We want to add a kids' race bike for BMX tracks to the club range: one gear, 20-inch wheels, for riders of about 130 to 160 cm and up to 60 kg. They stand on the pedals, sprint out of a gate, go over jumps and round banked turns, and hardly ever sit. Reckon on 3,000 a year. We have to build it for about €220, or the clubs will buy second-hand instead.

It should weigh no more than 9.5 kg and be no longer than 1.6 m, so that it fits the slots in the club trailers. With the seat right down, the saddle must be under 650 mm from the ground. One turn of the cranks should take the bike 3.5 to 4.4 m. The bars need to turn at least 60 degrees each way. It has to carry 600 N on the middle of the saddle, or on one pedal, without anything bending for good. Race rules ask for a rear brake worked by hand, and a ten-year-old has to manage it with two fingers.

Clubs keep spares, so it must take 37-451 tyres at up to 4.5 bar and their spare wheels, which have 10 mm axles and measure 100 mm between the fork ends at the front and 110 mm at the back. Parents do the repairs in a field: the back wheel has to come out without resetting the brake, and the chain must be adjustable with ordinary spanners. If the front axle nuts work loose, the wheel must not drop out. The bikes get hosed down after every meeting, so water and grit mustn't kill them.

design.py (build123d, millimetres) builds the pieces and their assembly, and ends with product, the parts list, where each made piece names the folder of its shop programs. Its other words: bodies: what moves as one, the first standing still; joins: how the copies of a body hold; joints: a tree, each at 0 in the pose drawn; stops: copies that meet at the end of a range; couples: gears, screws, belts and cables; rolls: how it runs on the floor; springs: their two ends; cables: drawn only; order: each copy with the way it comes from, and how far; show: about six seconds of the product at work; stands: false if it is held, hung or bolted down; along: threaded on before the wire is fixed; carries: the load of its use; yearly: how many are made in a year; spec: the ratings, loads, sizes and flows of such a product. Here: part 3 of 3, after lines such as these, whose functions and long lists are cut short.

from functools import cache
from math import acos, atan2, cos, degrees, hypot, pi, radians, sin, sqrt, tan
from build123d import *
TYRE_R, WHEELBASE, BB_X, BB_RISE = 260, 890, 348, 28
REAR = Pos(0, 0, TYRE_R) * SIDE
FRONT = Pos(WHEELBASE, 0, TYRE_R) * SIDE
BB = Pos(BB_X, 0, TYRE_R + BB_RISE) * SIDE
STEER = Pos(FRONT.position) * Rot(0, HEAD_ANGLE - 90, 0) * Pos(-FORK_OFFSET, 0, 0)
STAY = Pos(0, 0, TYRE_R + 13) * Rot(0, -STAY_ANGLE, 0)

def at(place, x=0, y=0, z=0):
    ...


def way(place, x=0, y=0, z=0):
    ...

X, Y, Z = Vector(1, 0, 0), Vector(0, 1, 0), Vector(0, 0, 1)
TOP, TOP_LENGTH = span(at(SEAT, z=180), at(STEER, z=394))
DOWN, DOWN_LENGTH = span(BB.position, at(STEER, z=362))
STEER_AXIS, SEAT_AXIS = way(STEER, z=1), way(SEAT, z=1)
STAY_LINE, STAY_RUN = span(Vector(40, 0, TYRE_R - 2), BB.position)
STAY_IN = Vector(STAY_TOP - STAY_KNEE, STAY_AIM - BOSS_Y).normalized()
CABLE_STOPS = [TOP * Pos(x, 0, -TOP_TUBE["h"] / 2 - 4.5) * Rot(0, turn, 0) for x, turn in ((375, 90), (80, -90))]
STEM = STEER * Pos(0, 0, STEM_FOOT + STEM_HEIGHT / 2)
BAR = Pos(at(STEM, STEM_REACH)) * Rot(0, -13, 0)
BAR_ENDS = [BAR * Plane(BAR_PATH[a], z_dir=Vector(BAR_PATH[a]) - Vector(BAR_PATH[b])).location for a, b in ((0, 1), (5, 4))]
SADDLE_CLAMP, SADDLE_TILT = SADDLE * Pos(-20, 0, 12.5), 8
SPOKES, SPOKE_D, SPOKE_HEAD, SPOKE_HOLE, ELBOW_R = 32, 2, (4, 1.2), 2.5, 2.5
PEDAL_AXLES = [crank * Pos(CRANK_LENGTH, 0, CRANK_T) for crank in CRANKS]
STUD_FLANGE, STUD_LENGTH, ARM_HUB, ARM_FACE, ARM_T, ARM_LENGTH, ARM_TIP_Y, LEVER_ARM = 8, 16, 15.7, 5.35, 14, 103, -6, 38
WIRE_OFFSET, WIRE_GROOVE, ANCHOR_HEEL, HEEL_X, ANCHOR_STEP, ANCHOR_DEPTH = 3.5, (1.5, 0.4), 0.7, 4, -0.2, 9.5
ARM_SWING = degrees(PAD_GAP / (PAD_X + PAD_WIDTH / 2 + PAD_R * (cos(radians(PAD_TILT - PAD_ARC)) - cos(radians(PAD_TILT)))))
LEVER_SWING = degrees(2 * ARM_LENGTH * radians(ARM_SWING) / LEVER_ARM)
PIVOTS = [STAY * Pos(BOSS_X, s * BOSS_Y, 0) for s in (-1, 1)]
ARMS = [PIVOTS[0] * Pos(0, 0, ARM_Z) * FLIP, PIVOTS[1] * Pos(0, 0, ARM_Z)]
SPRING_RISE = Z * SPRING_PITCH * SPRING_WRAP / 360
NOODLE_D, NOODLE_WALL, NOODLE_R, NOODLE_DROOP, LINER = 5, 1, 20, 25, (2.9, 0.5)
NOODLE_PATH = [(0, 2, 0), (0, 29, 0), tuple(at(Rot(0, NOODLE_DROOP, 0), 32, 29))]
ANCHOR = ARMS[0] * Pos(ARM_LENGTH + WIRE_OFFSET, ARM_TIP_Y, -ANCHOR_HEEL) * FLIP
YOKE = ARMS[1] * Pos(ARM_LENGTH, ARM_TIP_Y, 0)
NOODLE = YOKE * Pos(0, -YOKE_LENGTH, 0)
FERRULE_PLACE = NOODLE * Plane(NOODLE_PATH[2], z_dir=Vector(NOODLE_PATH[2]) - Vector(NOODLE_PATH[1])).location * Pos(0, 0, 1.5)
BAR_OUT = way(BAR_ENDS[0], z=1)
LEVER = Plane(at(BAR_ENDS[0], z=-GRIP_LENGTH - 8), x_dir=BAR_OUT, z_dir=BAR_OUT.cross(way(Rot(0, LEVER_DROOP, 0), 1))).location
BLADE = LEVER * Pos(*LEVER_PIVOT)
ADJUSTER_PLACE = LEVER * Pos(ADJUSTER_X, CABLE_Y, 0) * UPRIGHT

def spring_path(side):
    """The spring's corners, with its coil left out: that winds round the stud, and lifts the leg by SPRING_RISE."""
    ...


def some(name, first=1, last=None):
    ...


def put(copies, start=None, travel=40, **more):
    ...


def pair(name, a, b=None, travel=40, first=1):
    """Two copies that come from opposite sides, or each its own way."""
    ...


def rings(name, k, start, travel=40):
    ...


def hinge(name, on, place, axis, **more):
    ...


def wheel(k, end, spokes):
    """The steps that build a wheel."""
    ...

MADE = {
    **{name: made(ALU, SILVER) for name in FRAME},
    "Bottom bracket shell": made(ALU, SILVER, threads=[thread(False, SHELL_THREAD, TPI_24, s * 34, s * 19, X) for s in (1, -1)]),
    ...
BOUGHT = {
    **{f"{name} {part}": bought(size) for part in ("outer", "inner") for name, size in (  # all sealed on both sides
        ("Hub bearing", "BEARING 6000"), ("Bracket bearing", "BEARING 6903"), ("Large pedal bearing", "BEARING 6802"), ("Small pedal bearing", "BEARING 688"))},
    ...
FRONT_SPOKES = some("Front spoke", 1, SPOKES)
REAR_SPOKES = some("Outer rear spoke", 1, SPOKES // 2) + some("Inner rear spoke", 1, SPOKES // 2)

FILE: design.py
STEM_AXIS, STAY_UP, LEVER_UP = way(STEM, 1), way(STAY, z=1), way(LEVER, z=1)
BAR_OUTS = [way(end, z=1) for end in BAR_ENDS]
NOODLE_LINE = FilletPolyline(*[at(NOODLE, *p) for p in NOODLE_PATH[::-1]], radius=NOODLE_R)
IN_NOODLE = [["guide", NOODLE_LINE @ (k / 5), NOODLE_LINE % (k / 5)] for k in range(6)]

HOUSINGS = [[["steering", at(ADJUSTER_PLACE, z=12), way(ADJUSTER_PLACE, z=1)], ["steering", (863, -15, 700), (0, 0.6, -1)],
             ["frame", (775, 25, 598), (-1, 0, -0.3)], ["frame", at(CABLE_STOPS[0], z=6), way(TOP, -1)]],
            [["frame", at(CABLE_STOPS[1], z=6), way(TOP, -1)], ["frame", (305, 23, 466), (-1, 0.2, 0.1)], IN_NOODLE[0]]]

product = {
    "name": "Youth BMX race bike",
    "yearly": 3000,
    "pieces": {**{name: {"folder": name.lower().replace(" ", "_"), **piece} for name, piece in MADE.items()}, **BOUGHT},
    "bodies": {
        "frame": ["Head tube-1"],
        "steering": [f"{name}-1" for name in (
            "Steerer", "Right fork leg", "Left fork leg", "Crown race", "Centring ring", "Headset cover", "Low spacer", "High spacer", "Top cap", "Top cap screw",
            "Star nut", "Stem", "Stem cap", "Handlebar", "Crossbar", "Front axle", "Lever bracket", "Lever clamp screw", "Lever pin", "Cable adjuster", "Adjuster nut")]
        + [copy for name in ("Fork end", "Fork leg cap", "Headset bearing inner", "Stem pinch screw", "Grip", "Bar plug", "Bar plug screw", "Bar star nut", "Hub bearing inner",
                             "Hub spacer", "Locknut", "Safety washer", "Axle nut") for copy in some(name, 1, 2)] + some("Stem cap screw", 1, 4),
        "front wheel": ["Front hub-1", "Front rim-1", "Rim tape-1", "Inner tube-1", "Tyre-1", *some("Hub bearing outer", 1, 2), *FRONT_SPOKES, *some("Nipple", 1, SPOKES)],
        "rear wheel": ["Rear hub-1", "Rear rim-1", "Rim tape-2", "Inner tube-2", "Tyre-2", "Freewheel body-1", *some("Hub bearing outer", 3, 4),
                       *REAR_SPOKES, *some("Nipple", SPOKES + 1, 2 * SPOKES)],
        "cranks": ["Crank spindle-1", "Right crank-1", "Left crank-1", "Chainring-1", "Right pedal spindle-1", "Left pedal spindle-1", *some("Chainring bolt", 1, 5),
                   *some("Chainring nut", 1, 5), *[copy for name in ("Bracket bearing inner", "Crank screw", "Large pedal bearing inner",
                                                                     "Small pedal bearing inner", "Pedal screw") for copy in some(name, 1, 2)]],
        "right pedal": ["Pedal-1", "Large pedal bearing outer-1", "Small pedal bearing outer-1"],
        "left pedal": ["Pedal-2", "Large pedal bearing outer-2", "Small pedal bearing outer-2"],
        "freewheel": ["Freewheel sprocket-1"],
        "lever": ["Lever blade-1", "Cable nipple-1"],
        "right arm": ["Right brake arm-1", "Brake pad-1", "Pad nut-1", "Centring screw-1", "Cable anchor washer-1", "Cable anchor screw-1"],
        "left arm": ["Left brake arm-1", "Brake pad-2", "Pad nut-2", "Centring screw-2", "Yoke pin-1"],
        "yoke": ["Brake yoke-1"],
        "guide": ["Cable guide-1", "Guide nose-1", "Guide ferrule-1", "Guide liner-1"],
        "saddle": ["Saddle clamp jaws-1", "Saddle rail-1", "Saddle shell-1", "Saddle pad-1", "Rail washer-1", "Rail screw-1",
                   *some("Rail plate", 1, 2), *some("Saddle clamp nut", 1, 2)],
    },
    "joins": [
        *[[a, b, "weld"] for a, b in (  # TIG
            ("Top tube-1", "Head tube-1"), ("Down tube-1", "Head tube-1"), ("Top tube-1", "Seat tube-1"), ("Down tube-1", "Bottom bracket shell-1"),
            ("Seat tube-1", "Bottom bracket shell-1"), ("Down tube-1", "Seat tube-1"), ("Right fork leg-1", "Steerer-1"),
            ("Left fork leg-1", "Steerer-1"), ("Fork end-1", "Right fork leg-1"), ("Fork end-2", "Left fork leg-1"),
            ("Fork leg cap-1", "Right fork leg-1"), ("Fork leg cap-2", "Left fork leg-1"), ("Crossbar-1", "Handlebar-1"))],
        *[join for k, stay in ((1, "Right seat stay-1"), (2, "Left seat stay-1")) for join in (
            [f"Chain stay-{k}", "Bottom bracket shell-1", "weld"], [f"Chain stay-{k}", f"Dropout-{k}", "weld"], [f"Chain stay-{k}", "Stay bridge-1", "weld"],
            *[[stay, other, "weld"] for other in ("Seat tube-1", "Seat stay bridge-1", f"Dropout-{k}", f"Brake boss-{k}")], [f"Cable stop-{k}", "Top tube-1", "weld"],
            [f"Headset cup-{k}", "Head tube-1", "press"], [f"Headset bearing outer-{k}", f"Headset cup-{k}", "press"], [f"Grip-{k}", "Handlebar-1", "press"],
            [f"Bar star nut-{k}", "Handlebar-1", "press"], [f"Hub bearing outer-{k}", "Front hub-1", "press"], [f"Hub bearing outer-{k + 2}", "Rear hub-1", "press"],
            [f"Large pedal bearing outer-{k}", f"Pedal-{k}", "press"], [f"Small pedal bearing outer-{k}", f"Pedal-{k}", "press"])],
        ["Bracket bearing outer-1", "Right bracket cup-1", "press"], ["Bracket bearing outer-2", "Left bracket cup-1", "press"],
        ["Crown race-1", "Steerer-1", "press"], ["Star nut-1", "Steerer-1", "press"], ["Stem-1", "Steerer-1", "clamp"], ["Stem cap-1", "Handlebar-1", "clamp"],
        ["Seat collar-1", "Seat tube-1", "clamp"], ["Seat tube-1", "Seat post-1", "clamp"], ["Lever bracket-1", "Handlebar-1", "clamp"],
        ["Saddle clamp band-1", "Seat post-1", "clamp"], *[[plate, "Saddle rail-1", "clamp"] for plate in some("Rail plate", 1, 2)],
        ["Saddle rail-1", "Saddle shell-1", "press"], ["Saddle pad-1", "Saddle shell-1", "glue"],
        ["Lever pin-1", "Lever bracket-1", "press"], ["Yoke pin-1", "Left brake arm-1", "press"],
        ["Guide nose-1", "Cable guide-1", "glue"], ["Guide ferrule-1", "Cable guide-1", "glue"],
        ["Right crank-1", "Crank spindle-1", "press"], ["Left crank-1", "Crank spindle-1", "press"],  # drawn up the taper by their screws
    ],
    "joints": [
        hinge("steering", "frame", STEER, STEER_AXIS, holds_by="hand"),  # no stop: the brake cable ends the turn beyond 120 degrees
        hinge("front wheel", "steering", FRONT, Y), hinge("rear wheel", "frame", REAR, Y), hinge("cranks", "frame", BB, Y),
        hinge("freewheel", "rear wheel", REAR, Y, holds_by=["Freewheel sprocket-1", "Freewheel body-1"]),  # its pawls hold one way only
        hinge("right pedal", "cranks", PEDAL_AXLES[0], Y), hinge("left pedal", "cranks", PEDAL_AXLES[1], Y),
        hinge("lever", "steering", BLADE, -LEVER_UP, range=[0, LEVER_SWING], holds_by="hand"),
        hinge("right arm", "frame", ARMS[0], STAY_UP, range=[0, ARM_SWING]), hinge("left arm", "frame", ARMS[1], -STAY_UP, range=[0, ARM_SWING]),
        hinge("yoke", "left arm", YOKE, STAY_UP, slack=True), hinge("guide", "yoke", NOODLE, Y, slack=True),  # both are kept in line by the wire
        hinge("saddle", "frame", SADDLE_CLAMP, Y, range=[-SADDLE_TILT, SADDLE_TILT], holds_by=["Saddle clamp jaws-1", "Saddle clamp band-1"]),
    ],
    "stops": [{"joint": "lever", "at": 0, "between": ["Lever blade-1", "Lever bracket-1"]},
              {"joint": "right arm", "at": ARM_SWING, "between": ["Brake pad-1", "Rear rim-1"]},
              {"joint": "left arm", "at": ARM_SWING, "between": ["Brake pad-2", "Rear rim-1"]}],
    # The chain drives the wheel through the freewheel, forward only; one wire pulls both arms, its housing being of fixed length
    "couples": [{"follows": "rear wheel", "drive": "cranks", "between": ["Freewheel sprocket-1", "Chainring-1"], "belt": "Chain-1"},
                *[{"follows": f"{side} arm", "drive": "lever", "ratio": ARM_SWING / LEVER_SWING, "cable": True} for side in ("right", "left")]],
    "rolls": {"along": X, "wheels": [["front wheel", "Tyre-1"], ["rear wheel", "Tyre-2"]], "driven_by": "rear wheel"},
    "springs": [{"copy": f"{side} brake spring-1", "from": ["frame", at(pivot, *spring_path(s)[0])], "to": [f"{side.lower()} arm", at(pivot, *spring_path(s)[-1] + SPRING_RISE)]}
                for side, s, pivot in zip(("Right", "Left"), (-1, 1), PIVOTS)],
    "cables": [{"d": 5, "finish": "black rubber", "through": housing} for housing in HOUSINGS] + [
        {"d": 1.6, "finish": "steel", "through": [
            ["lever", at(BLADE, 0, LEVER_ARM), -BAR_OUT], *HOUSINGS[0], *HOUSINGS[1], *IN_NOODLE[1:], ["left arm", at(NOODLE, y=-3), -Y],
            *[["right arm", at(ANCHOR, -WIRE_OFFSET, y, -ANCHOR_HEEL), -Y] for y in (8, -18)]]}],
    "order": [
        put("Bottom bracket shell-1"), put("Seat tube-1", SEAT_AXIS), put("Down tube-1", way(DOWN, 1)), put("Top tube-1", way(TOP, 1)),
        put("Head tube-1", STEM_AXIS), put(some("Cable stop", 1, 2), way(TOP, z=-1), 10), put(some("Chain stay", 1, 2), way(STAY_LINE, -1)),
        put("Stay bridge-1", Z), put("Right seat stay-1", way(STAY, -STAY_IN.X, STAY_IN.Y), 20), put("Seat stay bridge-1", Y, 20),
        put("Left seat stay-1", way(STAY, *-STAY_IN), 20), put(some("Dropout", 1, 2), -X), put(some("Brake boss", 1, 2), STAY_UP),
        put(some("Brake stud", 1, 2), STAY_UP), *pair("Headset cup", -STEER_AXIS),
        rings("Headset bearing", 1, -STEER_AXIS), rings("Headset bearing", 2, STEER_AXIS),

        {"group": "fork", "steps": [put("Steerer-1"), put("Right fork leg-1", -Y), put("Left fork leg-1", Y), put(some("Fork end", 1, 2), STEM_AXIS),
                                    put(some("Fork leg cap", 1, 2), -Z), put("Crown race-1", STEER_AXIS, 180), put("Star nut-1", STEER_AXIS)]},
        put("@fork", -STEER_AXIS, 190),
        *[put(f"{name}-1", STEER_AXIS, 60) for name in ("Centring ring", "Headset cover", "Low spacer", "Stem", "High spacer", "Top cap", "Top cap screw")],
        put(some("Stem pinch screw", 1, 2), -Y), put("Crank spindle-1", Y, 120),
        *[step for k, side, s in ((1, "Right", -Y), (2, "Left", Y)) for step in (
            {"group": f"{side} cup", "steps": [put(f"{side} bracket cup-1"), rings("Bracket bearing", k, -s)]}, put(f"@{side} cup", s, 50))],
        {"group": "front wheel", "steps": wheel(1, "Front", FRONT_SPOKES)}, put("@front wheel", -Z, 60),
        {"group": "rear wheel", "steps": [*wheel(2, "Rear", REAR_SPOKES), put(["Freewheel body-1", "Freewheel sprocket-1"], -Y, 60)]}, put("@rear wheel", -X, 60),
        *[step for k, s in ((1, -Y), (2, Y)) for step in (
            {"group": f"tensioner {k}", "steps": [put(f"Chain tensioner-{k}"), put(f"Tensioner screw-{k}", -X, 20)]}, put(f"@tensioner {k}", s))],
        put(some("Tensioner washer", 1, 2), -X), put(some("Tensioner nut", 1, 2), -X),
        *pair("Safety washer", -Y), *pair("Axle nut", -Y), *pair("Axle washer", -Y), *pair("Axle nut", -Y, first=3),
        {"group": "chainset", "steps": [put("Right crank-1"), put("Chainring-1", Y), put(some("Chainring nut", 1, 5), Y), put(some("Chainring bolt", 1, 5), -Y)]},
        put("@chainset", -Y), put("Left crank-1", Y), *pair("Crank screw", -Y), put("Chain-1", in_place="wound"),
        *[step for k, side, s in ((1, "Right", -Y), (2, "Left", Y)) for step in (
            {"group": f"{side} pedal", "steps": [put(f"Pedal-{k}"), rings("Large pedal bearing", k, -s), rings("Small pedal bearing", k, s),
                                                 put(f"{side} pedal spindle-1", -s, 100), put(f"Pedal screw-{k}", s)]}, put(f"@{side} pedal", s))],
        {"group": "lever", "steps": [put("Lever bracket-1"), put("Lever blade-1", BAR_OUT), put("Lever pin-1", LEVER_UP), put("Cable nipple-1", LEVER_UP),
                                     {"group": "adjuster", "steps": [put("Cable adjuster-1"), put("Adjuster nut-1", BAR_OUT)]}, put("@adjuster", -BAR_OUT)]},
        {"group": "bar", "steps": [put("Handlebar-1"), put("Crossbar-1", way(BAR, z=1), 60)]},
        put("@bar", STEM_AXIS), put("Stem cap-1", STEM_AXIS), put(some("Stem cap screw", 1, 4), STEM_AXIS),
        put("@lever", BAR_OUT, 160), put("Lever clamp screw-1", LEVER_UP), *pair("Grip", *BAR_OUTS, 130),
        *[step for name in ("Bar star nut", "Bar plug", "Bar plug screw") for step in pair(name, *BAR_OUTS)],
        put(["Right brake spring-1", "Left brake spring-1"], STAY_UP),
        {"group": "right arm", "steps": [put("Right brake arm-1"), put("Brake pad-1", Y), put("Pad nut-1", -Y), put("Centring screw-1", -Y),
                                         put("Cable anchor washer-1", STAY_UP), put("Cable anchor screw-1", STAY_UP)]},
        {"group": "left arm", "steps": [put("Left brake arm-1"), put("Brake pad-2", -Y), put("Pad nut-2", Y), put("Centring screw-2", Y),
                                        put("Brake yoke-1", -Y), put("Yoke pin-1", STAY_UP)]},
        put("@right arm", STAY_UP), put("@left arm", STAY_UP), put(some("Brake pivot screw", 1, 2), STAY_UP),
        {"group": "guide", "steps": [put("Cable guide-1"), put("Guide liner-1", in_place="threaded"), put("Guide nose-1", -Y), put("Guide ferrule-1", way(FERRULE_PLACE, z=1))]},
        put("@guide", path=[Y * 3.5, way(STAY, 30)]),
        {"group": "rail", "steps": [put("Saddle rail-1"), put(["Saddle clamp band-1", "Saddle clamp jaws-1"], -SEAT_AXIS), *pair("Rail plate", -Y), *pair("Saddle clamp nut", -Y)]},
        {"group": "saddle", "steps": [put("Saddle shell-1"), put("Saddle pad-1", SEAT_AXIS, 90), *[put(name, -SEAT_AXIS, 60) for name in ("@rail", "Rail washer-1", "Rail screw-1")]]},
        put("Seat collar-1", SEAT_AXIS), put("Seat post-1", SEAT_AXIS, 170), put("Collar screw-1", -Y), put("@saddle", SEAT_AXIS),
    ],
    "show": [{"move": {"cranks": 360, "right pedal": -360, "left pedal": -360}, "seconds": 3, "steady": True},
             {"move": {"lever": LEVER_SWING}, "seconds": 0.6}, {"move": {"lever": 0}, "seconds": 0.4},
             {"move": {"steering": 40}, "seconds": 0.7}, {"move": {"steering": -40}, "seconds": 1}, {"move": {"steering": 0}, "seconds": 0.6}],
    "carries": [{"on": ["Saddle pad-1"], "newtons": 600}],
    "stands": False,  # two wheels and no stand: its rider holds it up
    "spec": {"size": [WHEELBASE + 2 * TYRE_R, None, None], "grams": 8500, "loads": [{"on": "Pedal-1", "newtons": 600, "way": -Z}]},
}
